**Background**

Our control group develops wheel-by-wheel torque control for driving on loose lunar soil. It needs a four-wheeled lunar rover prototype: an Earth test bed on which every wheel is driven and steered separately. It will work in a sand hall and on dry outdoor sand.

**Goals**

- Carry 20 kg of ballast (300 x 100 x 85 mm) or instruments on M6 threads, 120 x 50 mm apart.
- Drive at 0.3 m/s, swing the steering at 30 degrees a second and turn on the spot.
- Climb 20 degrees of loose sand with the payload.
- Keep all four wheels loaded when two diagonally opposite wheels stand 400 mm above the other two.
- Drive for an hour on one charge. The battery must lift out.
- Stop by a button on the rover and by radio.

**Constraints**

- One rover, built once.
- With wheels straight: at most 2.4 m wide, 2.3 m long and 1.2 m high. At least 400 mm clear under the body.
- Empty mass 180 kg. Lifted by crane on a four-leg sling.
- Supply 48 V nominal, never above 60 V.
- The sand data exist for one wheel: tyre 165/70 R12, 540 mm across and 162 mm wide, on a steel rim with four M12 bolts on a 140 mm circle and a 110 mm pilot.
- The tracking cameras need eight 30 mm balls on M4 studs, on the body and near the wheels.
- Dry sand and fine dust everywhere.
- This is a premium research tool: clean measurements come before price.
- The maker is a research-vehicle workshop with welding, machining, sheet metal work, printing and composites. Foundries, gear cutters, heat treaters, platers, moulders and electronics assemblers are within reach.

The designer's answer:

## What the sand asks of each wheel

The mass budget is 180 kg plus 20 kg of payload. Adding up the pieces gives about 205 kg without cables, so I size the drives for 225 kg, or 552 N a wheel.

- **Slope.** At 20 degrees the weight pulls 755 N downhill. I take the sand's resistance as 0.19 of the load on it, another 394 N. The lower pair carries about 63 %: 1,149 x 0.63 / 2 x 0.27 m = 98 N m a wheel.
- **One wheel carries its whole side.** 981 N x 0.75 m = 736 N m on a rocker at 200 kg; I design for 800.
- **Rock.** Three wheels at 90 N m push the fourth against a stone.

## Four wheels on the ground, without springs

| Choice | Taken | Alternative | Why it loses |
|---|---|---|---|
| Suspension | a rocker each side | four sprung arms | ±200 mm of travel with only 20 % load change needs 0.55 N/mm, which sags 1 m under 552 N |
| Coupling of the rockers | levers, links and a bar | bevel gears in the cross member | gears of about 120 mm would see 800 / 0.06 = 13 kN at the teeth; 100 mm levers see 8 kN and need no gear cutting |
| Steering axis | beside the tyre | above the tyre | the turning unit starts at 390 mm; over a 540 mm tyre it would start near 560 and lift beam and motor by 170 |
| Reducer | strain wave behind a small planetary head | planetary stages only | their backlash reaches the wheel undivided; here the head's is divided by 100 |

The wheelbase is 1,500 mm and the steering axes are 1,400 apart, so a turn on the spot needs atan(750/700) = 47 degrees. Steering runs to ±60, with a pin as hard stop at 65.

The tyre's middle lies 288 mm outside the steering axis. When steered it rolls along an arc and does not grind on the spot. The price is 288 / 270 = 1.07 N m on the steering for each N m at the wheel.

## The rocker and its differential

Each beam is a closed 60 x 86 x 4 tube, because the wheel hangs 428 mm outside its centre line. Slit open, the same section would be about 200 times softer in torsion. Harness holes are therefore only 34 mm. I estimate 125 MPa at the holes under twice the wheel load with a side load, still to be tested.

The pivot shaft is 50 mm, in two ball bearings 216 apart. From the wheels, the outer one carries 1,104 N x 800 / 216 = 4.1 kN.

Both links pull the bar the same way, so its pin takes 16 kN. The pin sits 16 mm deep in the mount, with the links 14 mm above the seat's middle. Pressure is 29 MPa direct plus 150 from tilting, 179 in all, on 6061-T6.

At ±20 degrees each lever lands on a bar with a polyurethane sleeve: 800 / 0.064 = 12.5 kN. As a point load that bends the 20 mm bar to about 470 MPa, hence quenched and tempered 42CrMo4.

## One reducer for eight axes

Steering and wheels share a size 32 strain wave set, 100:1, rated 137 N m with a 333 N m peak.

- **Wheel:** 0.5 N m x 4 x 100 x 0.6 = 120 N m at 12.5 rpm, or 0.35 m/s. The servo drives allow no more; the brake holds 160. A 72 mm motor with 0.38 N m would give 91, below the slope's 98, so this one is 95 mm long.
- **Steering:** 0.38 x 8 x 100 x 0.57 = 173 N m at 30 degrees a second, so the reducer sets the rating. Driving asks up to 128. In the rock case three wheels at 120 N m would ask 3 x 128 = 384, over the 300 peak, so the controller holds them to 90 while a wheel is blocked. That asks 3 x 96 = 288, under the peak and the brake's 320.
- **Joint:** eight M8 of class 12.9 clamp each flexspline. 8 x 23 kN x 0.11 x 20 mm gives about 400 N m.

A crossed roller bearing, 50 x 80 x 13, carries the column. When one wheel carries its whole side, the overhang loads it with 1,104 x 0.288 = 318 N m, against 20.9 kN x 32 mm = 670. Two opposed taper rollers, 68 apart, carry each wheel.

## Keeping sand out

Lip seals close pivots, columns and hubs; the hub's sits behind a labyrinth. A stainless band hangs from the fixed part of the column over the turning drum, so the gap opens downward above a sloped foot. O-rings seal the motor adapters. The lid has a gasket, the fan a filter and its outlet slots a filter mat.

## Making one rover

No made piece repeats more than twelve times, so patterns, dies and moulds never pay. Shapes follow from bar, plate, tube and sheet.

| Pieces | Material | Process and what it asks |
|---|---|---|
| Bulkheads, end plates, differential mount, brackets, knuckles, pivot blocks | 6061-T6 | milled, the mount after laser cutting; pocket corners sized for a stiff cutter |
| Levers, differential bar; pivot shafts, hub discs | 7075-T6 | milled; turned |
| Column and drive housings, necks, drums, adapters | 6061-T6 | turned, then drilled on the mill |
| Axles, steering shafts, couplings, seal sleeves | 42CrMo4 | turned; bearing seats and seal tracks ground |
| Chassis walls, belly plate | 6061-T6 | laser-cut |
| Beams | 6061-T6 | sawn tube, routed and drilled |
| Floor, lid, panels, trays, straps | 5052-H32 | laser-cut; trays and straps folded |
| Box frame | 6063-T6 | sawn angle, drilled in jigs |
| Flexspline washers, bar spacer and cap | stainless 304 | laser-cut, tumbled |
| Port bezel; marker caps | acetal; brass | turned |

Where two dowels join two pieces, the second enters a slot that points at the first. The pair then holds place and angle without an exact pitch.

Bought: wheels, gearmotors, reducers, bearings, seals, encoders, rod ends, battery, servo drives and switchgear. The four-leg sling is bought too, but is not in the model.

## Power, stop and cables

A 48 V, 30 Ah pack sits over the pivot line. The drives' current passes a 60 A fuse, an isolator and two contactors in series. Each of the two stop channels runs through one contact of the button and one of the radio's relay, and drops one contactor. A shunt clamps regenerated voltage at 56 V.

The harness leaves each side panel directly above the rocker axis, so rocking bends it little. It runs inside the beam. Only the wheel cable loops on to the knuckle and bends with steering. Floor ducts carry the wires between the trays past the battery.

## Assembly and service

Pivots are built first, stood on the belly plate and closed in by the walls. Floor, mount, bar and links follow; half a turn of a rod end tilts the body by a quarter of a degree. Then come the beams, and the corners as bench-built units, each held by four M8. Backing plates stay in the beam when a corner comes off. Wheels, battery, trays, harness and box walls finish the rover.

## Check against the brief

- **Payload 20 kg:** met; two straps or eight M6 nuts. Taken as a ledge from the chassis wall, the 3 mm floor sees 196 N x 90 mm / 450 mm³ = 39 MPa of 193.
- **Wheel with sand data:** met; 165/70 R12, on four M12 at 140 mm and a 110 mm pilot.
- **Size:** met; 2,138 of 2,400 wide, 2,040 of 2,300 long, 1,039 of 1,200 high at the antennas.
- **Clearance 400:** met; 468 under the belly screws. The wheel drives hang lower, at 185, beside the tyres.
- **Mass 180 kg:** missed; about 205 without cables. One wheel carrying its side then puts 828 N m on a rocker, above the 800 designed for. Cables and torque sensors come on top. No cheap cut saves that much: will the buyer accept the full mass, with the rockers recalculated for it?
- **Speed:** met on firm ground with 0.35 m/s; to be tested on loose sand, where 14 % slip still leaves 0.35 x 0.86 = 0.30.
- **Steering rate, spot turn:** met; 4,000 rpm / 800 x 6 = 30 degrees a second, 47 of 60 degrees.
- **20 degree sand:** to be tested; the wheels are rated 120 N m and the slope asks 98. 120 / 98 leaves 22 % for added mass and stiffer sand, still to be checked, like the slip, against the wheel's sand data.
- **400 mm diagonal:** met; asin(400/1,500) = 15.5 of 20 degrees.
- **One hour:** to be tested. Four wheels at 120 N m and 0.35 m/s take about 1,050 W; with 150 W of electronics, 1,440 Wh last 1.2 h before motor losses.
- **Battery lifts out:** met, but 18 screws and four markers hold the lid. The charge socket spares most removals.
- **Stops, dust:** to be tested. A mat covers the fan's outlet slots, for dust would drift in through them whenever the fan stands. Whether the fan still cools the box through it is part of the test.
- **Below 60 V:** to be tested; the shunt clamps at 56 V but takes only 50 W. Down 20 degrees of sand the wheels receive (755 - 394) x 0.35 = 126 W. What gets back through the gears has to be worked out, and the shunt sized for it with a full battery.
- **Crane:** to be tested. Legs of 1.8 m would touch the lid, and the middle of a 2 m leg would pass 13 mm from its corners. The rover therefore comes with its own sling, whose 2.5 m legs pass at 58. If two of them carry everything, each eye takes 121 kg at a slant. M10 is rated 230 kg in a straight pull, and 170 at a slant if the ring stands in line with the leg, so the eye nuts lock the rings that way.
- **Tracking balls:** met; four on the lid, four on the steering motors.
- **Cost:** not costed.

Two more weak spots remain. Until the controller notices a blocked wheel, the other three can still push with 120 N m; how fast it holds them to 90 is to be tested. Whether the steering bears 384 N m for that long, over its 300 peak, has to be calculated first. Clean wheel torque is missed: it is read from motor current, so reducer friction blurs it. Each wheel needs a torque sensor between circular spline and housing. Its size and range, and the longer and heavier drive round it, have to be worked out.

## Not ready for release

The model that follows has neither torque sensors nor rockers recalculated for the full mass. Both hold up its release, and so do the open sums for shunt and steering, and the buyer's answer on the mass.

design.py (build123d, millimetres) builds the pieces and their assembly, and ends with product, the parts list, where each made piece names the folder of its shop programs. Its other words: bodies: what moves as one, the first standing still; joins: how the copies of a body hold; joints: a tree, each at 0 in the pose drawn; stops: copies that meet at the end of a range; loops: pins that close a linkage; couples: gears, screws, belts and cables; rolls: how it runs on the floor; cables: drawn only; order: each copy with the way it comes from, and how far; show: about six seconds of the product at work; along: threaded on before the wire is fixed; carries: the load of its use; yearly: how many are made in a year; spec: the ratings, loads, sizes and flows of such a product; drives: what moves each axis; tools: tool points with their payload. Part 1 of 4:

FILE: design.py
"""Four-wheel lunar rover test bed: two rockers with a differential bar, four steered and driven wheels."""
from collections import defaultdict, namedtuple
from functools import cache
from math import acos, atan2, cos, degrees, dist, radians, sin, tan

from build123d import *


# ---- Layout. The port faces -y; the rover's left side is +x.
WHEELBASE = 1500
STEER_X = 700  # steering axes from the middle
WHEEL_OUT = 288  # tyre's mid-plane from the steering axis
TYRE_D, TYRE_W = 540, 162
AXLE_Z = TYRE_D / 2
PIVOT_Z = 545
ROCK, STEER, STEER_STOP = 20, 60, 65  # degrees each way: rocker, steering as controlled, and its hard stop
FIT, WIDE_FIT = 0.04, 0.1  # come off the spigots
PRESS = 0.06  # bearings' outer rings in aluminium; each also lies against a shoulder
NIP, STACK_GAP = 0.1, 0.3  # left open, so that the screws clamp a bearing's ring and not the piece beside it
SEAL_LEAD = 1.7  # chamfer that opens a seal's lip
CORNER_DOWEL, SHAFT_DOWEL = 6, 8  # between the housings of a corner, and in the ends of shafts
DOWEL_FLOAT = 1  # the second dowel of a pair enters a slot that is so much longer than wide

# ---- Chassis: a cross member of two walls, a belly plate and four bulkheads
CHASSIS_X, CHASSIS_Y, CHASSIS_LOW, CHASSIS_TOP = 419, 80, 475, 617
WALL_T, BELLY_T, BULKHEAD_T = 6, 4, 30
INNER_X, OUTER_X = 188, CHASSIS_X - BULKHEAD_T / 2  # middles of the bulkheads
WALL_ROWS = [-51 + 33 * k for k in range(4)]  # screws, from the pivot axis
BELLY_ROWS = [-54, -18, 18, 54]
DECK_Y = 50  # screws from above
VENTS = [(-42, -40, 8.5), (-42, -52, 6.5)]  # x, height from the pivot axis, diameter
END_Y, END_KNEE, END_LIP, END_LIP_T, END_SCREW = 155, 578, 28, 8, (408, 125)
PIVOT_BEARING = (50, 90, 20)  # 6210
BULKHEAD_BORE, BULKHEAD_SEAT = PIVOT_BEARING[1] - PRESS, 25
HOUSING_PCD, HOUSING_T = 108, 12

# ---- Rockers and differential
BEAM_X, BEAM_W, BEAM_H, BEAM_T, BEAM_L = 560, 60, 86, 4, 1640
BEAM_IN, BEAM_OUT = BEAM_X - BEAM_W / 2, BEAM_X + BEAM_W / 2
HAND_HOLE, KEY_HOLE = 55, 16
BRACKET_BOLTS, BRACKET_DOWELS = (88, 52), 40  # pitches along and across the beam
HARNESS_HOLE, HARNESS_OUT = 34, 610  # small, for the beam works in torsion
HARNESS_IN = {"steering": 150, "wheel": 250}
FLANGE_D, FLANGE_T, FLANGE_PCD = 96, 18, 72
FLANGE_PILOT, SLEEVE_D, SLEEVE_H, SLEEVE_HOLE = 36, 14, 8, 8.5
BLOCK_L, BLOCK_BORE, BLOCK_PLAY, BLOCK_EDGE, BLOCK_PIN_DEPTH = 100, 36, 2, 1.5, 10
LEVER_R, LEVER_T, LEVER_W, LEVER_STEP, LEVER_HUB, LEVER_EYE = 100, 30, 56, 44, 40, 18  # the arm is T thick, hub and ears W
LEVER_EAR, LEVER_EAR_H, LEVER_TAIL, LEVER_LUG, PINCH_Z, SLIT = 72, 12, -60, 15, -49, 2
LEVER_KEY = (14, 9, LEVER_W, 5.5)  # DIN 6885 B: width, height, length, depth in the shaft
LINK_X, LINK_L, LINK_Z = 250, 150, PIVOT_Z + LEVER_R
BALL_W, ROD_END_H, ROD_END_THREAD, LINK_ROD_L, LINK_AF = 16, 54, 33, 74, 19  # rod ends M12, ISO 12240-4
LEVER_X = LINK_X - BALL_W / 2 - LEVER_T  # inner face
STOP_ARM, STOP_BAR_D, STOP_BAR_SEAT, BUSH_BORE, BUSH_D, BUSH_L = 64, 20, 9, 19.5, 30, 70  # the lever's ears land on bushed bars
ROCKER_RING, ROCKER_HEAD, HEAD_HOLES, HEAD_GAP = (50, 70, 10), (35, 25, 10), (28, 17), 0.3  # encoder; holes: pitch, from the face
LEAD_X, LEAD_HOLE = 312, 16  # its lead comes up through the floor
BAR_BEARING, BAR_T, BAR_HUB_D, BAR_HUB_H, BAR_EYE, BAR_ROOT = (35, 72, 27), 22, 100, 10, 18, 36  # a double-row 3207
BAR_FLATS = 94  # across the hub, for the vise
BAR_SEAT = BAR_BEARING[1] - 0.04  # N7
MOUNT_T, MOUNT_X, MOUNT_Y, MOUNT_NOSE, MOUNT_WINDOW = 20, 205, 110, 36, (270, 130)
PIN_HEAD, PIN_SPACER, BAR_CAP_D, BAR_CAP_T = (45, 3), 3, 44, 6

# ---- Box
BOX_X, BOX_Y, FLOOR_T, BOX_TOP = 426, 578, 3, 991  # outside of the frame
FLOOR_Z = CHASSIS_TOP + FLOOR_T
ANGLE, ANGLE_T, PANEL_T, PANEL_EDGE, PANEL_LOW = 35, 4, 1.5, 8, 637
PANEL_Z, PANEL_H, SCREW_EDGE = (PANEL_LOW + BOX_TOP) / 2, BOX_TOP - PANEL_LOW, 10
SCREW_ROW = PANEL_H / 2 - SCREW_EDGE
CORNER_SCREWS = [(48, 0), (25, 0), (17, 15)]  # from the frame's corner, and in from the row
END_COLUMNS, SIDE_COLUMNS = [185 * k for k in (-1, 0, 1)], [177 * k for k in range(-2, 3)]
CLEAT, CLEAT_T, CLEAT_L, CLEAT_ROW = 60, 4, 30, 5.5  # corner brackets
RAIL_LINE = 20  # lid and floor screws from the frame's outside
END_STATIONS, SIDE_STATIONS = [-330, -110, 110, 330], [-510, -280, 280, 510]  # floor screws
LID_STATIONS = [s * y for s in (-1, 1) for y in (*SIDE_COLUMNS[3:], BOX_Y - CORNER_SCREWS[0][0])]
UPRIGHT_COLUMNS, UPRIGHT_ROWS = (-175, 205), (-143, 0, 143)  # screws in each side panel
UPRIGHT, UPRIGHT_L, UPRIGHT_LINE = 20, 298, 12  # the stiffeners behind them
GASKET_T, GASKET_FITTED = 1.5, 1.1
LID_Z = BOX_TOP + GASKET_FITTED
PORT, PORT_D, PORT_L, PORT_BORE, PORT_PCD = (278, 781 - PANEL_Z), 76, 20, 56, 68
WINDOW_D, WINDOW_T, LENS_HOLE = 60, 5, 44
PORT_GASKET, PORT_GASKET_FITTED = (50, WINDOW_D, 3), 2
GROMMET_AT, GROMMET_HOLE = (0, 700 - PANEL_Z), 70
BUNG_D, BUNG_T, BUNG_SLIT = 64, 10, 0.4
HARNESS = {"wheel": (18, 11, 10), "steering": (14, 9.5, -11), "encoder": (5, 24, -2)}  # each corner's cables: diameter, and place in the bung
MODULES_AT, MODULE_PITCH = [(-386, 8), (57, -34), (390, 86)], 104  # on each side panel
SWITCHES_AT, SWITCH_HOLE = [(0, 100), (-120, 40)], 22.3  # stop, charge socket
ISOLATOR_AT, ISOLATOR, ISOLATOR_HOLE, ISOLATOR_PITCH, STUD_PITCH, STUD_L = (120, 40), (72, 72, 40), 59, 55, 38, 22
FAN_AT, OUTLET_AT, FAN_PITCH, FAN_T, FAN_FLANGE = (280, 60), (-280, -60), 71.5, 25, 4
MARKER_D, MARKER_X, ANTENNA_X, ANTENNA_D, ANTENNA_H, ANTENNA_STUD = 30, 378, (378, 276), 16, 48, 14

# ---- Electrics
BATTERY, BATTERY_SEAT, MAT_T, MAT_FITTED = (330, 190, 180), 12, 4, 2.8
HANDLE_X, HANDLE, HANDLE_BAR = 145, (124, 50, 16), 10  # length, height, width
STRAP_W, STRAP_T, STRAP_Y, STRAP_FOOT = 30, 3, 80, 200
PAYLOAD, PAYLOAD_Y, PAYLOAD_GRID, PAYLOAD_NIP = (300, 100, 85), -170, (120, 50), 0.5  # 20 kg of steel, or instruments on the M6 grid
MOUNT_Z = FLOOR_Z + MOUNT_T
BATTERY_Z = MOUNT_Z - BATTERY_SEAT + MAT_FITTED
STRAP_H = BATTERY_Z + BATTERY[2] - MOUNT_Z + STRAP_T
TRAY_Y, TRAY_L, TRAY_W, TRAY_H, TRAY_T, TRAY_FOOT, TRAY_SCREWS = 370, 660, 240, 25, 2, 148, (600, 276)
TRAY_Z = FLOOR_Z + TRAY_H
SERVO_X, SERVO_PITCH = {"wheel": 285, "steering": 200}, 108
BOARD, BOARD_T, BOARD_HOLES, BOARD_PROPS, BOARD_AT, BOARD_LIFT = (140, 100), 1.6, (130, 90), 56, (-40, 0), 10
BOARD_PLUGS = {name: (-50 + 20 * (k % 6), 40 if k < 6 else -40) for k, name in enumerate(
    ("supply", "stop", "coil", "fan", "radio", "logger", "right hub", "right reader", "inertial", "camera", "left reader", "left hub"))}
TRAY_UNITS = {"Inertial unit": [(100, 0)], "Main fuse": [(-120, 40)], "Contactor": [(-45, 45), (-45, -45)], "Precharge resistor": [(-110, -55)],
              "Branch fuses": [(9, 0)], "Fuse block": [(80, 0)]}
UNIT_PITCH = {"Inertial unit": 50, "Main fuse": 80, "Contactor": 68, "Precharge resistor": 56, "Branch fuses": 80, "Fuse block": 150}  # of their screws
UNITS_ON = {"front": list(TRAY_UNITS)[:1], "rear": list(TRAY_UNITS)[1:]}
DUCT, DUCT_WALL, DUCT_X, LANE_PITCH = (60, 400, 40), 1.5, 360, 9

# ---- Strain wave set and gearmotors; steering and wheels take the same set
Wave = namedtuple("Wave", "od w pcd screw pitch_d boss bore boss_pcd boss_screw boss_t cup hub hub_d shaft key key_depth")
WAVE = Wave(110, 14, 100, 5, 81.3, 52, 26, 40, 8, 6.8, 23.8, 6.2, 31.4, 14, 5, 2.3)  # size 32
WAVE_RATIO, FLEX_WASHER_D, FLEX_WASHER_T = 100, 54, 3
Motor = namedtuple("Motor", "d head motor brake encoder")
STEER_MOTOR, DRIVE_MOTOR = Motor(50, 52, 72, 26, 20), Motor(48, 38, 95, 24, 18)
ADAPTER_T, ADAPTER_CAVITY, TAIL_SCREW, END_WASHER = 22, 9, 6, (6.4, 18, 1.6)  # the washer is ISO 7093
GEARHEAD_PILOT, GEARHEAD_PCD = 32, 40  # gearhead face: pilot 32, four M5 on 40
STEER_LEAD = [(24, -161), (55, -161), (80, -151)], (86, -153), (0, 1), 30  # neck; the socket's start, way and length
DRIVE_LEAD = [(16, -174), (40, -187), (61, -178)], (60, -179), (0.6, 0.8), 14
PLUG_THREAD, PLUG_D, PLUG_L = 23, 26, 56  # M23 hybrid connector

# ---- Cable clips, each on an M5 screw
CLIP_W, CLIP_WALL, CLIP_LEGS, CLIP_REACH = 12, 2.3, 1.6, 7.5  # the screw stands REACH from the cable's side
KNUCKLE_CLIP_Z, TIE_PAD = 350, 20
BRACKET_CLIP_Z, BEAM_CLIP_Z, BEAM_CLIP_Y, POST_Y, POST_H = 522, PIVOT_Z + 8, 59, 264, 90

# ---- Steering column (heights above the floor)
BRACKET_Z, BRACKET_W, BRACKET_TIP, BRACKET_NOSE = PIVOT_Z - BEAM_H / 2, 140, 82, 27
BRACKET_BACK, BRACKET_WALL, BRACKET_FLOOR, BACKING = BEAM_OUT - STEER_X, 8, 11, (120, 74, 8)
BRACKET_BACK_T, COLUMN_PILOT, COLUMN_PCD, COLUMN_HIGH, CUP_ROOM = 12, 116, 128, 22, 86
COLUMN_FLANGE_D, COLUMN_FLANGE_T, COLUMN_D, COLUMN_LOW, COLUMN_BLEND = 140, 16, 110, 464, 4
READER_Z, RING_Z, CARRIER_T = 471, 448, 12
STEER_BEARING, STEER_SEAL, STEER_RING = (50, 80, 13), (60, 80, 8), (56, 70, 8)
CARRIER_PILOT, CARRIER_PCD, STEER_SHAFT_PCD = 104, 92, 34
STOP_PIN_D, STOP_PIN_SEAT = 8, 7.97  # the seat is reamed under size for the m6 pin
READER_ANGLE, READER_SEAT, READER_L = 135, 52.5, 16  # from outboard toward the rover's middle; its flat; length of its head
READER_NOSE, READER_FLANGE, READER_PITCH = (16, 8), (31, 14, 3), 24
OUTPUT_Z = BRACKET_Z - WAVE.cup
BAND_D, CARRIER_TOP, BAND_TOP, BAND_L, BAND_T, FOOT_T, KNUCKLE_TOP = 112, 462, 451, 50.5, 1, 8, 390
DRUM_D, DRUM_TOP, DRUM_SEAT, DRUM_WEB, STOP_NOTCH_DEPTH = 107, 434, 428, 20, 8
DRUM_RECESS = STEER_BEARING[0] + 0.3  # clears the shaft's end, for the two dowels locate the drum
DRUM_PCD, DRUM_BOLTS, DRUM_DOWEL = 82, (76, 100, 124), 35  # angles from outboard

# ---- Knuckle and wheel drive (distances outboard of the steering axis)
KNUCKLE_R, KNUCKLE_IN, KNUCKLE_OUT, KNUCKLE_WALL, KNUCKLE_PLATE, KNUCKLE_KNEE, KNUCKLE_SLANT = 85, -33, 48, 5, 10, 363, 18
KNUCKLE_PCD = 126
DRIVE_FLANGE_T, DRIVE_D, DRIVE_END, NECK_D, NECK_STEP, NECK_TIP_D, NECK_END = 12, 140, 125, 108, 180, 80, 231
DRIVE_BLEND, NECK_BLEND = 10, 8
DRIVE_SEAT, DRIVE_ROOM, DRIVE_WEB, NECK_PILOT, NECK_PCD = 70, 90, 14, 70, 80
DRIVE_RELIEF = (124, 23)  # hollow in the housing behind its web: diameter, length
HUB_BEARING, HUB_SEAL, CUP_BACKS, SEAL_AT = (35, 62, 18), (45, 62, 8), (147, 197), 218  # 32007
COUPLING_AT, COUPLING_END, COUPLING_D = DRIVE_SEAT + WAVE.cup, 117, 58
SQUARE, AXLE_BORE = 20, (22, 110)  # the axle's driving end, and its hollow: diameter, depth
HUB_AT, HUB_D, HUB_T, HUB_PCD, HUB_BORE, SPARE_PCD = 250, 200, 14, 60, 40, 168
WHEEL_PCD, WHEEL_PILOT, WHEEL_DISC_T = 140, 110, 4  # wheel face: four M12 on 140, pilot 110
BEAD_R, BEAD_W, RIM_R, RIM_W, RIM_T = 152, 63.5, 166, 74.5, 3  # rim 12 x 5J
TREAD_BLOCKS = 56

# ---- Threads and screws
# Screws in metal get thread locker, dowels retaining compound, and the joint faces of the greased rooms liquid gasket.
PITCH = {3: 0.5, 4: 0.7, 5: 0.8, 6: 1, 8: 1.25, 10: 1.5, 12: 1.75}
TAP_DRILL = {3: 2.5, 4: 3.3, 5: 4.2, 6: 5, 8: 6.8, 10: 8.5, 12: 10.2}
CLEAR = {3: 3.4, 4: 4.5, 5: 5.5, 6: 6.6, 8: 9, 10: 11, 12: 13.5}
COUNTERBORE = {4: 8, 5: 9.5, 6: 11, 8: 14}
CAP_HEAD = {3: (5.5, 2.5), 4: (7, 3), 5: (8.5, 4), 6: (10, 5), 8: (13, 6), 10: (16, 8), 12: (18, 10)}  # diameter, key
BUTTON_HEAD = {3: (5.7, 2), 4: (7.6, 2.5), 5: (9.5, 3), 6: (10.5, 4)}
SUNK_HEAD = {5: (11.2, 3)}
CLINCH = {3: (4.2, 6.3, 1.5), 4: (5.4, 7.9, 2), 5: (6.4, 8.7, 2), 6: (8.7, 11, 4)}  # self-clinching nuts: hole, body, height
DRILL_POINT = tan(radians(31))
UP, DOWN = (Align.CENTER, Align.CENTER, Align.MIN), (Align.CENTER, Align.CENTER, Align.MAX)
FLIP = Rot(0, 180, 0)


def polar(radius, angle):
    return radius * cos(radians(angle)), radius * sin(radians(angle))


def ring_of(pcd, count, start=0):
    return [polar(pcd / 2, start + 360 * k / count) for k in range(count)]


def grid_of(across, along, at=(0, 0)):
    return [(at[0] + i * across / 2, at[1] + j * along / 2) for j in (-1, 1) for i in (-1, 1)]


def outline(corners):
    """A lathe outline from corners (diameter, z) or (diameter, z, chamfer), as points (radius, z)."""
    plain, points = [(c[0] / 2, c[1]) for c in corners], []
    for k, (corner, here) in enumerate(zip(corners, plain)):
        if len(corner) == 2:
            points.append(here)
            continue
        for other in (plain[k - 1], plain[(k + 1) % len(plain)]):
            points.append(tuple(h + (o - h) * corner[2] / dist(here, other) for h, o in zip(here, other)))
    return points


def half_section(corners):
    return Plane.XZ * Face(Wire.make_polygon(outline(corners)))


def ring_section(bore, outside, low, high, edge=0.5):
    return [(bore, low, edge), (outside, low, edge), (outside, high, edge), (bore, high, edge)]


class Drilled(BasePartObject):
    """A hole of a given length down from each location, with a counterbore (diameter, depth) if wanted."""

    def __init__(self, d, length, counterbore=None):
        wide, deep = counterbore or (d, 0)
        step = [(wide, -deep), (d, -deep)] if counterbore else []
        super().__init__(Solid.revolve(half_section([(0, 0), (wide, 0), *step, (d, -length), (0, -length)]), 360, Axis.Z), mode=Mode.SUBTRACT)


class Blind(BasePartObject):
    """A hole finished to size d over its depth, in a pilot hole that runs on and ends in the drill's point."""

    def __init__(self, d, depth, pilot, run_on):
        end = -depth - run_on
        corners = [(0, 0), (d, 0), (d, -depth), (pilot, -depth), (pilot, end), (0, end - pilot / 2 * DRILL_POINT)]
        super().__init__(Solid.revolve(half_section(corners), 360, Axis.Z), mode=Mode.SUBTRACT)


class Tapped(Blind):
    def __init__(self, size, depth):
        super().__init__(size, depth, TAP_DRILL[size], 2 * PITCH[size])


class Reamed(Blind):
    def __init__(self, d, depth):
        super().__init__(d, depth, d - 0.2, 0.55)


class Countersunk(BasePartObject):
    def __init__(self, size, length):
        head, d = SUNK_HEAD[size][0], CLEAR[size]
        super().__init__(Solid.revolve(half_section([(0, 0), (head, 0), (d, (d - head) / 2), (d, -length), (0, -length)]), 360, Axis.Z), mode=Mode.SUBTRACT)


def dowel_slot(d, pins, plane=Plane.XY):
    """For the second of two dowels, and pointing at the first: it holds the angle, and leaves their distance free."""
    (x0, y0), (x1, y1) = pins
    with BuildSketch(plane, mode=Mode.PRIVATE) as slot, Locations((x1, y1)):
        SlotCenterToCenter(DOWEL_FLOAT, d + FIT, rotation=degrees(atan2(y1 - y0, x1 - x0)))
    return slot.sketch


def round_edge(piece, d, z):
    return [edge for edge in piece.edges().filter_by(GeomType.CIRCLE) if dist((2 * edge.radius, edge.arc_center.Z), (d, z)) < 0.01]


def clip_reach(name):
    """From a clip's screw to the axis of its cable."""
    return HARNESS[name][0] / 2 + CLIP_REACH


def clip_lift(name):
    """From the face that a clip lies on to the axis of its cable."""
    return HARNESS[name][0] / 2 + CLIP_WALL


def on_top(z, points):
    return [Pos(x, y, z) for x, y in points]


def from_below(z, points):
    return [Pos(x, y, z) * FLIP for x, y in points]


def facing(at, way):
    return Plane(origin=at, z_dir=way).location


def turned(corners):
    with BuildPart() as piece:
        revolve(half_section(corners), Axis.Z)
    return piece.part


# ---- Hole patterns that two pieces share
BULKHEAD_X = [-OUTER_X, -INNER_X, INNER_X, OUTER_X]
WALL_SCREWS = [(x, z) for x in BULKHEAD_X for z in WALL_ROWS]
BELLY_SCREWS = [(x, y) for x in BULKHEAD_X for y in BELLY_ROWS]
STOP_BAR_AT = Vector(STOP_ARM, -BUSH_D / 2).rotate(Axis.Z, -ROCK)
STOP_BARS = [(s * STOP_BAR_AT.X, STOP_BAR_AT.Y) for s in (-1, 1)]
MOUNT_SCREWS, MOUNT_DOWELS = grid_of(2 * INNER_X, 2 * DECK_Y), [(-INNER_X, 0), (INNER_X, 0)]
DECK_SCREWS, LIP_SCREWS = grid_of(2 * OUTER_X, 2 * DECK_Y), grid_of(2 * END_SCREW[0], 2 * END_SCREW[1])
STRAP_SCREWS, FAN_SCREWS = grid_of(2 * INNER_X, 2 * STRAP_Y), grid_of(FAN_PITCH, FAN_PITCH, FAN_AT)
TRAY_NUTS = [p for s in (-1, 1) for p in grid_of(*TRAY_SCREWS, (0, s * TRAY_Y))]
PAYLOAD_NUTS = [p for across in (1, 3) for p in grid_of(across * PAYLOAD_GRID[0], PAYLOAD_GRID[1], (0, PAYLOAD_Y))]
HEAD_FACE = ROCKER_RING[1] / 2 + HEAD_GAP
HEAD_SCREWS, LEAD_HOLES = [(s * HEAD_HOLES[0] / 2, HEAD_FACE + HEAD_HOLES[1]) for s in (-1, 1)], ring_of(2 * LEAD_X, 2)
HOUSING_SCREWS, FLANGE_BOLTS = ring_of(HOUSING_PCD, 6, 30), ring_of(FLANGE_PCD, 6)
FLANGE_PINS, BLOCK_SCREWS, BACKING_SCREWS = ring_of(FLANGE_PCD, 2, 30), ring_of(FLANGE_PCD, 2, 150), ring_of(BRACKET_BOLTS[1], 2, 90)
RAIL_SCREWS, LID_SCREWS = [[(x, s * (BOX_Y - RAIL_LINE)) for s in (-1, 1) for x in ends] + [(s * (BOX_X - RAIL_LINE), y) for s in (-1, 1) for y in sides]
                           for ends, sides in ((END_STATIONS, SIDE_STATIONS), (END_COLUMNS, LID_STATIONS))]
ANTENNAS, ISOLATOR_SCREWS = [(x, BOX_Y - RAIL_LINE) for x in ANTENNA_X], grid_of(ISOLATOR_PITCH, ISOLATOR_PITCH)
UPRIGHT_Z = (FLOOR_Z + BOX_TOP) / 2 - PANEL_Z
UPRIGHT_SCREWS = [(x, UPRIGHT_Z + y) for x in UPRIGHT_COLUMNS for y in UPRIGHT_ROWS]
ROOF_MARKERS = [(s * MARKER_X, RAIL_LINE - BOX_Y) for s in (-1, 1)] + [(s * (BOX_X - RAIL_LINE), 0) for s in (-1, 1)]
PORT_SCREWS = ring_of(PORT_PCD, 3, 90)
MODULE_SCREWS = [(x + s * MODULE_PITCH / 2, y) for x, y in MODULES_AT for s in (-1, 1)]
SERVO_SCREWS = [(side * x, s * SERVO_PITCH / 2) for side in (-1, 1) for x in SERVO_X.values() for s in (-1, 1)]
COLUMN_SCREWS = ring_of(COLUMN_PCD, 4, READER_ANGLE - 15) + ring_of(COLUMN_PCD, 4, READER_ANGLE + 15)  # in the bracket
BRACKET_CLIPS = {"steering": -clip_reach("steering"), "encoder": -BRACKET_W / 2 - clip_lift("encoder") - clip_reach("encoder")}  # x of their screws
CARRIER_SCREWS, STOP_PIN = ring_of(CARRIER_PCD, 8, 22.5), (CARRIER_PCD / 2, 0)
STEER_SHAFT_SCREWS, STEER_SHAFT_PINS = ring_of(STEER_SHAFT_PCD, 4, 45), ring_of(STEER_SHAFT_PCD, 2, 90)
DRUM_SCREWS = [polar(DRUM_PCD / 2, s * a) for s in (-1, 1) for a in DRUM_BOLTS]
DRUM_PINS = [polar(DRUM_PCD / 2, s * DRUM_DOWEL) for s in (-1, 1)]
KNUCKLE_SCREWS, KNUCKLE_PINS = ring_of(KNUCKLE_PCD, 8, 22.5), ring_of(KNUCKLE_PCD, 2, 90)
NECK_SCREWS, HUB_SCREWS, GEARHEAD_SCREWS = ring_of(NECK_PCD, 8, 22.5), ring_of(HUB_PCD, 6), ring_of(GEARHEAD_PCD, 4, 45)
BOARD_SCREWS = grid_of(*BOARD_HOLES) + ring_of(BOARD_PROPS, 2, 90)
WHEEL_BOLTS = ring_of(WHEEL_PCD, 4, 15)
WAVE_SCREWS, FLEX_SCREWS = ring_of(WAVE.pcd, 12, 15), ring_of(WAVE.boss_pcd, 8, 22.5)  # a motor's lead lies between two of the twelve
TOWARD = {"front": -1, "rear": 1, "left": 1, "right": -1}  # along y, along x


def unit_screws(end):
    return SERVO_SCREWS + [(x, y + s * UNIT_PITCH[unit] / 2) for unit in UNITS_ON[end] for x, y in TRAY_UNITS[unit] for s in (-1, 1)]


def cable_posts(end):
    """On a tray, beside each motor cable: its name, its side, and the place."""
    return [(name, s, (s * (x - clip_reach(name)), TOWARD[end] * (POST_Y - TRAY_Y))) for name, x in SERVO_X.items() for s in (-1, 1)]


def corner_screws(half):
    """Of a panel on a frame 2 x half long; they reach through the frame into the corner brackets."""
    return [p for back, inward in CORNER_SCREWS for p in grid_of(2 * (half - back), 2 * (SCREW_ROW - inward))]


def edge_screws(half, columns):
    return [(x, s * SCREW_ROW) for s in (-1, 1) for x in columns] + [(s * (half - CORNER_SCREWS[2][0]), 0) for s in (-1, 1)]


# ======== Chassis ========
BULKHEAD_LOW, BULKHEAD_HIGH, BULKHEAD_HALF = CHASSIS_LOW - PIVOT_Z, CHASSIS_TOP - PIVOT_Z, CHASSIS_Y - WALL_T


def make_chassis_wall():
    with BuildPart() as wall:
        with BuildSketch():
            with Locations((0, (BULKHEAD_LOW + BULKHEAD_HIGH) / 2)):
                Rectangle(2 * CHASSIS_X, CHASSIS_TOP - CHASSIS_LOW)
            with Locations(WALL_SCREWS):
                Circle(CLEAR[6] / 2, mode=Mode.SUBTRACT)
            for x, z, d in VENTS:
                with Locations((x, z)):
                    Circle(d / 2, mode=Mode.SUBTRACT)
        extrude(amount=WALL_T)
    return wall.part


def make_belly_plate():
    with BuildPart() as plate:
        with BuildSketch():
            Rectangle(2 * CHASSIS_X, 2 * CHASSIS_Y)
            with Locations(BELLY_SCREWS):
                Circle(CLEAR[6] / 2, mode=Mode.SUBTRACT)
        extrude(amount=BELLY_T)
    return plate.part


def make_bulkhead():
    with BuildPart() as block:
        with Locations((0, (BULKHEAD_LOW + BULKHEAD_HIGH) / 2)):
            Box(2 * BULKHEAD_HALF, CHASSIS_TOP - CHASSIS_LOW, BULKHEAD_T, align=DOWN)
        Drilled(PIVOT_BEARING[1] - 10, BULKHEAD_T, (BULKHEAD_BORE, BULKHEAD_SEAT))
        chamfer(block.faces().sort_by(Axis.Z)[-1].inner_wires()[0].edges(), 0.8)
        with Locations(HOUSING_SCREWS):
            Tapped(6, 16)
        with Locations(from_below(-BULKHEAD_T, STOP_BARS)):
            Drilled(STOP_BAR_D + WIDE_FIT, STOP_BAR_SEAT)
        chamfer(block.faces().sort_by(Axis.Z)[0].edges().filter_by(GeomType.CIRCLE).group_by(SortBy.RADIUS)[0], 0.5)
        with Locations(from_below(-BULKHEAD_T, HEAD_SCREWS)):
            Tapped(3, 7)
        middle = -BULKHEAD_T / 2
        with Locations([facing((s * BULKHEAD_HALF, z, middle), (s, 0, 0)) for s in (-1, 1) for z in WALL_ROWS]):
            Tapped(6, 12)
        with Locations([facing((y, BULKHEAD_LOW, middle), (0, -1, 0)) for y in BELLY_ROWS]):
            Tapped(6, 9.5)
        with Locations([facing((s * DECK_Y, BULKHEAD_HIGH, middle), (0, 1, 0)) for s in (-1, 1)]):
            Tapped(8, 17)
        with Locations(facing((0, BULKHEAD_HIGH, middle), (0, 1, 0))):
            Reamed(8, 10)
    return block.part


def make_end_plate():
    """Lies on the outer bulkhead at z = 0; its two lips carry the box."""
    with BuildPart() as plate:
        with BuildSketch():
            Polygon((-CHASSIS_Y, BULKHEAD_LOW), (CHASSIS_Y, BULKHEAD_LOW), (END_Y, END_KNEE - PIVOT_Z), (END_Y, BULKHEAD_HIGH), (-END_Y, BULKHEAD_HIGH), (-END_Y, END_KNEE - PIVOT_Z), align=None)
        extrude(amount=WALL_T)
        lip = END_Y - CHASSIS_Y - 2
        with Locations([(s * (END_Y - lip / 2), BULKHEAD_HIGH - END_LIP_T / 2) for s in (-1, 1)]):
            Box(lip, END_LIP_T, END_LIP - WALL_T, align=DOWN)
        Hole(PIVOT_BEARING[1] / 2 + 0.25)
        with Locations(HOUSING_SCREWS):
            Hole(CLEAR[6] / 2)
        with Locations([facing((s * END_SCREW[1], BULKHEAD_HIGH, END_SCREW[0] - CHASSIS_X), (0, 1, 0)) for s in (-1, 1)]):
            Drilled(6, END_LIP_T)
    return plate.part


PIVOT_SEAL = (58, 80, 8)
SPIGOT_L = WALL_T + BULKHEAD_SEAT - PIVOT_BEARING[2]
PIVOT_HOUSING = [(PIVOT_SEAL[1], -SPIGOT_L, 0.5), (BULKHEAD_BORE - WIDE_FIT, -SPIGOT_L, 0.8), (BULKHEAD_BORE - WIDE_FIT, 0), (124, 0, 0.5), (124, HOUSING_T, 1),
                 (PIVOT_SEAL[0] + 2, HOUSING_T, 0.5), (PIVOT_SEAL[0] + 2, 6), (PIVOT_SEAL[1], 6)]


def make_pivot_housing():
    with BuildPart() as housing:
        revolve(half_section(PIVOT_HOUSING), Axis.Z)
        with Locations(on_top(HOUSING_T, HOUSING_SCREWS)):
            Drilled(CLEAR[6], HOUSING_T, (COUNTERBORE[6], 6.5))
    return housing.part


OUTER_BEARING_X = CHASSIS_X - BULKHEAD_SEAT  # inner faces of the two bearings
INNER_BEARING_X = INNER_X - BULKHEAD_T / 2 + BULKHEAD_SEAT - PIVOT_BEARING[2]
SHAFT_SHOULDER, SHAFT_END, SHAFT_BORE = OUTER_BEARING_X + PIVOT_BEARING[2] - BEAM_IN, INNER_BEARING_X - 17 - BEAM_IN, 25
PIVOT_SHAFT = [(SHAFT_BORE, SHAFT_END), (PIVOT_BEARING[0], SHAFT_END, 1.2), (PIVOT_BEARING[0], SHAFT_SHOULDER), (PIVOT_SEAL[0], SHAFT_SHOULDER, 1), (PIVOT_SEAL[0], -FLANGE_T),
               (FLANGE_D, -FLANGE_T, 1), (FLANGE_D, 0, 0.5), (FLANGE_PILOT - WIDE_FIT, 0), (FLANGE_PILOT - WIDE_FIT, 3.5, 0.5), (SHAFT_BORE, 3.5)]
PIVOT_THREAD = (PIVOT_BEARING[0], 1.5, SHAFT_END, SHAFT_END + 19)
LEVER_KEY_Z = LEVER_X + LEVER_W / 2 - BEAM_IN
KEYWAY = Plane((0, PIVOT_BEARING[0] / 2 - LEVER_KEY[3], LEVER_KEY_Z), (0, 0, 1), (0, 1, 0))


def make_pivot_shaft():
    """The flange meets the beam at z = 0; the inner end is threaded M50 x 1.5."""
    width, _, length, depth = LEVER_KEY
    with BuildPart() as shaft:
        revolve(half_section(PIVOT_SHAFT), Axis.Z)
        with Locations(FLANGE_BOLTS):
            Drilled(8, FLANGE_T)
        with Locations(FLANGE_PINS):
            Reamed(SHAFT_DOWEL, 12)
        with BuildSketch(KEYWAY):
            SlotOverall(length + width, width)
        extrude(amount=depth, mode=Mode.SUBTRACT)
    return shaft.part


SPACER_BORE = PIVOT_BEARING[0] + 0.2
ROCKER_RING_X = OUTER_X - BULKHEAD_T / 2 - ROCKER_RING[2]  # inner face
PIVOT_SPACER = ring_section(SPACER_BORE, PIVOT_SEAL[0], 0, ROCKER_RING_X - LEVER_X - LEVER_W)
LEVER_SPACER = ring_section(SPACER_BORE, PIVOT_SEAL[0], 0, LEVER_X - INNER_BEARING_X - PIVOT_BEARING[2])


def make_pivot_spacer():
    return turned(PIVOT_SPACER)


def make_lever_spacer():
    return turned(LEVER_SPACER)


def make_rocker_lever():
    width, height, _, depth = LEVER_KEY
    with BuildPart() as lever:
        with BuildSketch() as shape:
            Circle(LEVER_HUB)
            with Locations((0, LEVER_R)):
                Circle(LEVER_EYE)
            half = [(LEVER_EAR, 0), (LEVER_EAR, LEVER_EAR_H), (32, 32), (LEVER_EYE, LEVER_R)]
            Polygon(*half, *[(-x, y) for x, y in half[::-1]], align=None)
            with Locations((0, LEVER_TAIL / 2)):
                Rectangle(2 * LEVER_LUG, -LEVER_TAIL)
            fillet([v for v in shape.vertices() if abs(v.X) < LEVER_HUB + 1 and LEVER_TAIL + 1 < v.Y < LEVER_R - 1], 8.5)
            fillet([v for v in shape.vertices() if abs(v.X) > LEVER_EAR - 1], 3)
        extrude(amount=LEVER_W)
        with Locations((0, LEVER_STEP, LEVER_T)):
            Box(2 * LEVER_EAR, LEVER_R, LEVER_W, align=(Align.CENTER, Align.MIN, Align.MIN), mode=Mode.SUBTRACT)
        Hole(PIVOT_BEARING[0] / 2 + FIT / 2)
        with Locations((0, LEVER_R)):
            Hole(6)
        Box(width, PIVOT_BEARING[0] / 2 - depth + height + 0.3, LEVER_W, align=(Align.CENTER, Align.MIN, Align.MIN), mode=Mode.SUBTRACT)
        Box(SLIT, -LEVER_TAIL, LEVER_W, align=(Align.CENTER, Align.MAX, Align.MIN), mode=Mode.SUBTRACT)
        with Locations(facing((LEVER_LUG, PINCH_Z, LEVER_W / 2), (1, 0, 0))):
            Drilled(8, 2 * LEVER_LUG, (CLEAR[8], LEVER_LUG))
    return lever.part


STOP_BAR_L = OUTER_X - INNER_X - BULKHEAD_T + 2 * STOP_BAR_SEAT - 1


def make_stop_bar():
    """Lies shut in between two bulkheads."""
    with BuildPart() as bar:
        Cylinder(STOP_BAR_D / 2, STOP_BAR_L, align=UP)
    return bar.part


def make_differential_mount():
    """Carries the bar's pin, and seats the battery."""
    with BuildPart() as plate:
        with BuildSketch() as shape:
            Polygon((-MOUNT_X, -MOUNT_Y), (MOUNT_X, -MOUNT_Y), (MOUNT_X, MOUNT_Y), (MOUNT_NOSE, LINK_L + MOUNT_NOSE), (-MOUNT_NOSE, LINK_L + MOUNT_NOSE), (-MOUNT_X, MOUNT_Y), align=None)
            fillet(shape.vertices(), 10)
            RectangleRounded(*MOUNT_WINDOW, 15, mode=Mode.SUBTRACT)
        extrude(amount=MOUNT_T)
        with BuildSketch(Plane.XY.offset(MOUNT_T)):
            RectangleRounded(BATTERY[0] + 1, BATTERY[1] + 1, 10)
        extrude(amount=-BATTERY_SEAT, mode=Mode.SUBTRACT)
        with Locations(from_below(0, [(0, LINK_L)])):
            Drilled(BAR_BEARING[0], MOUNT_T, (PIN_HEAD[0] + 1, PIN_HEAD[1]))
        for points, d in ((MOUNT_SCREWS, CLEAR[8]), (MOUNT_DOWELS, 8), (STRAP_SCREWS, 6)):
            with Locations(points):
                Hole(d / 2)
    return plate.part


STACK_TOP = MOUNT_T + PIN_SPACER + BAR_BEARING[2]
PIN_TOP = STACK_TOP - 2 * STACK_GAP
BAR_PIN = [(0, 0), (PIN_HEAD[0], 0, 0.5), PIN_HEAD, (BAR_BEARING[0] + 0.04, PIN_HEAD[1]), (BAR_BEARING[0] + 0.04, MOUNT_T - 1), (BAR_BEARING[0], MOUNT_T), (BAR_BEARING[0], PIN_TOP, 1), (0, PIN_TOP)]


def make_bar_pin():
    with BuildPart() as pin:
        revolve(half_section(BAR_PIN), Axis.Z)
        with Locations((0, 0, PIN_TOP)):
            Tapped(10, 20)
    return pin.part


def flat_ring(bore, outside, thick):
    with BuildPart() as ring:
        Cylinder(outside / 2, thick, align=UP)
        Hole(bore / 2)
    return ring.part


def make_bar_spacer():
    return flat_ring(BAR_BEARING[0] + 0.5, BAR_CAP_D, PIN_SPACER)


def make_bar_cap():
    return flat_ring(CLEAR[10], BAR_CAP_D, BAR_CAP_T)


def make_link_rod():
    with BuildPart() as rod:
        extrude(hexagon(LINK_AF), LINK_ROD_L)
        with Locations(Pos(0, 0, LINK_ROD_L), FLIP):
            Tapped(12, 24)
    return rod.part


def make_differential_bar():
    with BuildPart() as bar:
        with BuildSketch() as shape:
            Polygon((-LINK_X, -BAR_EYE), (0, -BAR_ROOT), (LINK_X, -BAR_EYE), (LINK_X, BAR_EYE), (0, BAR_ROOT), (-LINK_X, BAR_EYE), align=None)
            Circle(BAR_HUB_D / 2)
            fillet([v for v in shape.vertices() if abs(v.X) < BAR_HUB_D], 20)
            with Locations(ring_of(2 * LINK_X, 2)):
                Circle(BAR_EYE)
                Circle(6, mode=Mode.SUBTRACT)
        extrude(amount=BAR_T)
        Cylinder(BAR_HUB_D / 2, BAR_HUB_H, align=DOWN)
        Box(3 * LINK_X, BAR_FLATS, 3 * BAR_T, mode=Mode.INTERSECT)
        with Locations(from_below(-BAR_HUB_H, [(0, 0)])):
            Drilled(BAR_BEARING[1] - 8, BAR_HUB_H + BAR_T, (BAR_SEAT, BAR_BEARING[2]))
        chamfer(bar.faces().sort_by(Axis.Z)[0].inner_wires()[0].edges(), 0.8)
    return bar.part


# ======== Rockers ========
BEAM_ENDS = [-WHEELBASE / 2, WHEELBASE / 2]
HARNESS_HOLES = [(s * y, 0) for s in (-1, 1) for y in (*HARNESS_IN.values(), HARNESS_OUT)]
BEAM_CLIPS = [(s * (WHEELBASE / 2 + BEAM_CLIP_Y), BEAM_CLIP_Z - PIVOT_Z) for s in (-1, 1)]
BEAM_BOLTS = [p for end in BEAM_ENDS for p in grid_of(*BRACKET_BOLTS, (end, 0))]
BEAM_PINS = [[(end + s * BRACKET_DOWELS / 2, 0) for s in (-1, 1)] for end in BEAM_ENDS]
INBOARD_WALL, OUTBOARD_WALL = Plane.XY.offset(-BEAM_W / 2), Plane.XY.offset(BEAM_W / 2)
SUNK_SCREWS = [(end + x, y) for end in BEAM_ENDS for x, y in BACKING_SCREWS]


def make_rocker_beam():
    """Along x, with y up and z outboard."""
    with BuildPart() as beam:
        with BuildSketch(Plane.YZ):
            Rectangle(BEAM_H, BEAM_W)
            Rectangle(BEAM_H - 2 * BEAM_T, BEAM_W - 2 * BEAM_T, mode=Mode.SUBTRACT)
        extrude(amount=BEAM_L / 2, both=True)
        for points, d in ((BEAM_BOLTS, CLEAR[8]), (FLANGE_BOLTS, SLEEVE_D), (HARNESS_HOLES, HARNESS_HOLE), ([first for first, _ in BEAM_PINS], CORNER_DOWEL)):
            with Locations(on_top(BEAM_W / 2, points)):
                Drilled(d, BEAM_T)
        for points, d in ((BEAM_BOLTS, KEY_HOLE), ([(end, 0) for end in BEAM_ENDS], HAND_HOLE), (FLANGE_BOLTS, CLEAR[8]), (FLANGE_PINS[:1], SHAFT_DOWEL), ([(0, 0)], FLANGE_PILOT), (BEAM_CLIPS, CLEAR[5])):
            with Locations(from_below(-BEAM_W / 2, points)):
                Drilled(d, BEAM_T)
        extrude(dowel_slot(SHAFT_DOWEL, FLANGE_PINS, INBOARD_WALL), BEAM_T, mode=Mode.SUBTRACT)
        for pins in BEAM_PINS:
            extrude(dowel_slot(CORNER_DOWEL, pins, OUTBOARD_WALL), -BEAM_T, mode=Mode.SUBTRACT)
        with Locations(on_top(BEAM_W / 2, SUNK_SCREWS) + from_below(-BEAM_W / 2, BLOCK_SCREWS)):
            Countersunk(5, BEAM_T)
        with Locations([facing((end, BEAM_H / 2, 0), (0, 1, 0)) for end in BEAM_ENDS]):
            Drilled(CLEAR[10], BEAM_T)
    return beam.part


BLOCK_H, BLOCK_T = BEAM_H - 2 * BEAM_T - BLOCK_PLAY, BEAM_W - 2 * BEAM_T - BLOCK_PLAY


def make_pivot_block():
    """Slides loosely into the tube as extruded, and is screwed to its inboard wall."""
    with BuildPart() as block:
        with BuildSketch():
            RectangleRounded(BLOCK_L, BLOCK_H, 6)
        extrude(amount=BLOCK_T)
        chamfer(block.edges().filter_by(Plane.XY), BLOCK_EDGE)
        Hole(BLOCK_BORE / 2)
        with Locations(FLANGE_BOLTS):
            Hole(CLEAR[8] / 2)
        with Locations(from_below(0, FLANGE_PINS[:1])):
            Reamed(SHAFT_DOWEL, BLOCK_PIN_DEPTH)
        extrude(dowel_slot(SHAFT_DOWEL, FLANGE_PINS), BLOCK_PIN_DEPTH, mode=Mode.SUBTRACT)
        with Locations(from_below(0, BLOCK_SCREWS)):
            Tapped(5, 10)
    return block.part


FLANGE_SLEEVE = [(SLEEVE_HOLE, 0), (SLEEVE_D - FIT, 0, 0.3), (SLEEVE_D - FIT, SLEEVE_H, 0.3), (SLEEVE_HOLE, SLEEVE_H)]


def make_flange_sleeve():
    """Takes a bolt's clamping force past the outboard wall to the block, and pins that wall, whatever the tube's width."""
    return turned(FLANGE_SLEEVE)


def make_backing_plate():
    """Stays screwed in the tube when a corner comes off."""
    with BuildPart() as plate:
        with BuildSketch():
            RectangleRounded(*BACKING[:2], 6)
            for points, d in ((grid_of(*BRACKET_BOLTS), CLEAR[8]), (BACKING_SCREWS, 5)):
                with Locations(points):
                    Circle(d / 2, mode=Mode.SUBTRACT)
        extrude(amount=BACKING[2])
    return plate.part


# ======== Steering ========
BRACKET_RIDGE = BRACKET_BACK + BRACKET_BACK_T + 10  # the gussets fall from here to the tip


def make_steering_bracket():
    """Its underside is z = 0, with the steering axis at the origin and x outboard; +y faces the rover's middle."""
    with BuildPart() as bracket:
        with BuildSketch(Plane.XZ):
            Polygon((BRACKET_BACK, 0), (BRACKET_TIP, 0), (BRACKET_TIP, BRACKET_NOSE), (BRACKET_RIDGE, BEAM_H), (BRACKET_BACK, BEAM_H), align=None)
        extrude(amount=BRACKET_W / 2, both=True)
        back, front = BRACKET_BACK + BRACKET_BACK_T, BRACKET_TIP - BRACKET_WALL
        with BuildSketch(Plane.XY.offset(BRACKET_FLOOR)), Locations(((back + front) / 2, 0)):
            RectangleRounded(front - back, BRACKET_W - 2 * BRACKET_WALL, 10.5)
        extrude(amount=BEAM_H, mode=Mode.SUBTRACT)
        Hole(COLUMN_PILOT / 2)
        chamfer(bracket.faces().sort_by(Axis.Z)[0].inner_wires()[0].edges(), 0.5)
        for points, d in ((COLUMN_SCREWS, CLEAR[6]), ([polar(COLUMN_PCD / 2, READER_ANGLE)], 6)):
            with Locations(on_top(BRACKET_FLOOR, points)):
                Drilled(d, BRACKET_FLOOR)
        with Locations([facing((BRACKET_BACK, y, z), (-1, 0, 0)) for y, z in grid_of(*BRACKET_BOLTS, (0, BEAM_H / 2))]):
            Drilled(8, BRACKET_BACK_T)
        with Locations([facing((BRACKET_BACK, s * BRACKET_DOWELS / 2, BEAM_H / 2), (-1, 0, 0)) for s in (-1, 1)]):
            Drilled(CORNER_DOWEL, BRACKET_BACK_T)
        with Locations([facing((x, BRACKET_W / 2, BRACKET_CLIP_Z - BRACKET_Z), (0, 1, 0)) for x in BRACKET_CLIPS.values()]):
            Drilled(5, BRACKET_WALL)
    return bracket.part


def make_mirrored_steering_bracket():
    shape = mirror(make_steering_bracket(), Plane.XZ)
    with BuildPart() as bracket:
        add(shape)
    return bracket.part


COLUMN_END, RING_SHOULDER, CUP_FLOOR = RING_Z + NIP - BRACKET_Z, RING_Z + STEER_BEARING[2] - BRACKET_Z, -25
RING_ROOM, READER_FLAT = STEER_RING[1] + 2, READER_FLANGE[1] / 2 + 0.5

STEERING_HOUSING = [(STEER_BEARING[1], COLUMN_END, 0.5), (CARRIER_PILOT - WIDE_FIT, COLUMN_END, 0.5), (CARRIER_PILOT - WIDE_FIT, COLUMN_LOW - BRACKET_Z), (COLUMN_D, COLUMN_LOW - BRACKET_Z, 0.4),
                    (COLUMN_D, -COLUMN_FLANGE_T), (COLUMN_FLANGE_D, -COLUMN_FLANGE_T, 1), (COLUMN_FLANGE_D, 0, 0.5), (COLUMN_PILOT - WIDE_FIT, 0), (COLUMN_PILOT - WIDE_FIT, COLUMN_HIGH, 0.8),
                    (WAVE.od, COLUMN_HIGH, 1), (WAVE.od, 0), (CUP_ROOM, 0), (CUP_ROOM, CUP_FLOOR), (RING_ROOM, CUP_FLOOR), (RING_ROOM, RING_SHOULDER), (STEER_BEARING[1], RING_SHOULDER)]
READER_PLANE = Plane((READER_SEAT, 0, READER_Z - BRACKET_Z), (0, 1, 0), (1, 0, 0))
READER_WINDOW = (READER_NOSE[0] + 0.2, READER_NOSE[1] + 0.2)


def make_steering_housing():
    """The flange meets the bracket at z = 0, where the circular spline lies too; the encoder's read head sits on +x."""
    from_bracket = lambda points: [Rot(0, 0, -READER_ANGLE) * Pos(at) for at in points]
    with BuildPart() as housing:
        revolve(half_section(STEERING_HOUSING), Axis.Z)
        fillet(round_edge(housing, COLUMN_D, -COLUMN_FLANGE_T), COLUMN_BLEND)
        with Locations(from_bracket(COLUMN_SCREWS)):
            Tapped(6, 10.5)
        with Locations((COLUMN_PCD / 2, 0)):
            Reamed(6, 8)
        with Locations(from_bracket(WAVE_SCREWS)):
            Tapped(WAVE.screw, 11)
        with Locations(from_below(COLUMN_END, CARRIER_SCREWS)):
            Tapped(4, 10)
        with Locations(from_below(COLUMN_END, [polar(STOP_PIN[0], s * READER_ANGLE) for s in (-1, 1)])):  # for the stop pin of either hand
            Reamed(STOP_PIN_D, 10)
        with BuildSketch(READER_PLANE):  # flat, window and screws of the read head
            Rectangle(COLUMN_D, 2 * READER_FLAT)
        extrude(amount=COLUMN_D / 2 - READER_SEAT, mode=Mode.SUBTRACT)
        with BuildSketch(READER_PLANE):
            SlotOverall(*READER_WINDOW)
        extrude(amount=-READER_SEAT / 2, mode=Mode.SUBTRACT)
        with Locations(READER_PLANE), Locations(ring_of(READER_PITCH, 2)):
            Tapped(3, 6)
    return housing.part


SHAFT_LOW, SHAFT_COLLAR = DRUM_SEAT + STACK_GAP - OUTPUT_Z, RING_Z + STEER_BEARING[2] - OUTPUT_Z
RING_LOW = READER_Z - STEER_RING[2] / 2 - OUTPUT_Z
STEERING_SHAFT = [(0, SHAFT_LOW), (STEER_BEARING[0], SHAFT_LOW, 1), (STEER_BEARING[0], SHAFT_COLLAR), (60, SHAFT_COLLAR), (60, RING_LOW), (STEER_RING[0] - FIT, RING_LOW),
                  (STEER_RING[0] - FIT, 0, (STEER_RING[0] - WAVE.boss) / 2), (WAVE.bore - FIT, 0), (WAVE.bore - FIT, 4, 0.5), (0, 4)]


def make_steering_shaft():
    with BuildPart() as shaft:
        revolve(half_section(STEERING_SHAFT), Axis.Z)
        with Locations(FLEX_SCREWS):
            Tapped(WAVE.boss_screw, 12.5)
        with Locations(from_below(SHAFT_LOW, STEER_SHAFT_SCREWS)):
            Tapped(8, 17)
        with Locations(from_below(SHAFT_LOW, STEER_SHAFT_PINS)):
            Reamed(SHAFT_DOWEL, 12)
    return shaft.part


CARRIER_Z, SEAL_SEAT, SLEEVE_BORE, SLEEVE_L = RING_Z - CARRIER_T, STEER_SEAL[2] + 0.5, STEER_BEARING[0] + FIT, RING_Z - DRUM_TOP
BAND_SEAT_D, BAND_SEAT, CARRIER_H = BAND_D - 2 * BAND_T - 0.4, BAND_TOP - CARRIER_Z, CARRIER_TOP - CARRIER_Z
SEAL_CARRIER = [(STEER_SEAL[1], 0, 0.5), (BAND_SEAT_D, 0, 0.5), (BAND_SEAT_D, BAND_SEAT), (BAND_D, BAND_SEAT), (BAND_D, CARRIER_H, 0.5), (CARRIER_PILOT, CARRIER_H, 0.5),
                (CARRIER_PILOT, CARRIER_T), (68, CARRIER_T), (68, SEAL_SEAT), (STEER_SEAL[1], SEAL_SEAT)]
SEAL_SLEEVE = [(SLEEVE_BORE, 0, 0.3), (STEER_SEAL[0], 0, 0.3), (STEER_SEAL[0], SLEEVE_L, SEAL_LEAD), (SLEEVE_BORE, SLEEVE_L, 0.5)]


def make_seal_carrier():
    """Caps the housing: clamps the crossed roller bearing's outer ring, and holds the lip seal, the stop pin and the band."""
    with BuildPart() as carrier:
        revolve(half_section(SEAL_CARRIER), Axis.Z)
        with Locations(from_below(0, CARRIER_SCREWS)):
            Drilled(CLEAR[4], CARRIER_T, (COUNTERBORE[4], 4.5))
        with Locations(STOP_PIN):
            Hole(STOP_PIN_SEAT / 2)
    return carrier.part


def make_seal_sleeve():
    """The seal's hardened track; the drum clamps the bearing's inner ring through it."""
    return turned(SEAL_SLEEVE)


DRUM_H, WEB_TOP = DRUM_TOP - KNUCKLE_TOP, DRUM_SEAT - KNUCKLE_TOP
STEERING_DRUM = [(62, 0, 0.5), (BAND_D, 0, 0.5), (BAND_D, FOOT_T), (DRUM_D, FOOT_T + (BAND_D - DRUM_D) / 2), (DRUM_D, DRUM_H, 0.5),
                 (DRUM_RECESS, DRUM_H, 0.5), (DRUM_RECESS, WEB_TOP), (20, WEB_TOP), (20, WEB_TOP - DRUM_WEB), (62, WEB_TOP - DRUM_WEB)]
WEB_FACE = Plane.XY.offset(WEB_TOP)
STOP_NOTCH_W = STOP_PIN_D + 3
STOP_SWING = STEER_STOP - degrees((STOP_NOTCH_W - STOP_PIN_D) / CARRIER_PCD)


def make_steering_drum():
    """Turns inside the band; only its foot shows, sloped to shed sand."""
    with BuildPart() as drum:
        revolve(half_section(STEERING_DRUM), Axis.Z)
        for points, d in ((STEER_SHAFT_SCREWS, CLEAR[8]), (STEER_SHAFT_PINS[:1], SHAFT_DOWEL)):
            with Locations(on_top(WEB_TOP, points)):
                Drilled(d, DRUM_WEB)
        extrude(dowel_slot(SHAFT_DOWEL, STEER_SHAFT_PINS, WEB_FACE), -DRUM_WEB, mode=Mode.SUBTRACT)
        with Locations(from_below(0, DRUM_SCREWS)):
            Tapped(8, 17)
        with Locations(from_below(0, DRUM_PINS)):
            Reamed(CORNER_DOWEL, 8)
        with BuildSketch(Plane.XY.offset(DRUM_H)):  # the stop pin's notch, open to the rim
            for d in (CARRIER_PCD, CARRIER_PCD + STOP_NOTCH_W):
                SlotArc(Edge.make_circle(d / 2, start_angle=-STOP_SWING, end_angle=STOP_SWING), STOP_NOTCH_W)
            with Locations([Rot(0, 0, s * STOP_SWING) * Pos(STOP_PIN) for s in (-1, 1)]):
                Rectangle(STOP_NOTCH_W, STOP_NOTCH_W, align=(Align.MIN, Align.CENTER))
        extrude(amount=-STOP_NOTCH_DEPTH, mode=Mode.SUBTRACT)
    return drum.part


def make_drum_band():
    """The sand skirt: it hangs from the seal carrier over the drum, so that the only gap opens downward."""
    return flat_ring(BAND_D - 2 * BAND_T, BAND_D, BAND_L)


O_RING_CORD, GROOVE_W, GROOVE_DEPTH, GROOVE_Z = 1.5, 2.2, 1.2, 3
ADAPTER_D, GROOVE_D, CAVITY_D = WAVE.od - 2 * FIT, WAVE.od - 2 * GROOVE_DEPTH, WAVE.pcd - 2 * CLEAR[WAVE.screw]
MOTOR_ADAPTER = [(CAVITY_D, 0), (ADAPTER_D, 0, 0.8), (ADAPTER_D, GROOVE_Z), (GROOVE_D, GROOVE_Z), (GROOVE_D, GROOVE_Z + GROOVE_W), (ADAPTER_D, GROOVE_Z + GROOVE_W),
                 (ADAPTER_D, ADAPTER_T, 0.5), (GEARHEAD_PILOT, ADAPTER_T, 0.3), (GEARHEAD_PILOT, ADAPTER_T - 3), (24, ADAPTER_T - 3), (24, ADAPTER_CAVITY), (CAVITY_D, ADAPTER_CAVITY)]


def make_motor_adapter():
    """Lies on the circular spline at z = 0, with the gearhead on top."""
    with BuildPart() as adapter:
        revolve(half_section(MOTOR_ADAPTER), Axis.Z)
        with Locations(WAVE_SCREWS):
            Hole(CLEAR[WAVE.screw] / 2)
        with Locations(from_below(ADAPTER_CAVITY, GEARHEAD_SCREWS)):
            Drilled(CLEAR[5], ADAPTER_T, (COUNTERBORE[5], ADAPTER_T - ADAPTER_CAVITY - 5))
    return adapter.part


def make_flexspline_washer():
    with BuildPart() as washer:
        with BuildSketch():
            Circle(FLEX_WASHER_D / 2)
            Circle(CLEAR[6] / 2, mode=Mode.SUBTRACT)
            with Locations(FLEX_SCREWS):
                Circle(CLEAR[WAVE.boss_screw] / 2, mode=Mode.SUBTRACT)
        extrude(amount=FLEX_WASHER_T)
    return washer.part


CAP_H, CAP_NECK, CAP_SEAT = 12, 26, (30, 2)
MARKER_CAP = [(CAP_SEAT[0] + 0.1, 0), (46, 0, 0.5), (46, 3), (CAP_NECK, 7), (CAP_NECK, CAP_H, 0.5), (0, CAP_H), (0, CAP_SEAT[1]), (CAP_SEAT[0] + 0.1, CAP_SEAT[1])]


def make_marker_cap():
    with BuildPart() as cap:
        revolve(half_section(MARKER_CAP), Axis.Z)
        Hole(2)
    return cap.part


# ======== Wheel drive ========
KNUCKLE_HIGH, KNUCKLE_DEPTH = KNUCKLE_TOP - AXLE_Z, KNUCKLE_OUT - KNUCKLE_IN
DRUM_FACE = Plane((0, KNUCKLE_HIGH, -KNUCKLE_OUT), (0, 0, 1), (0, 1, 0))
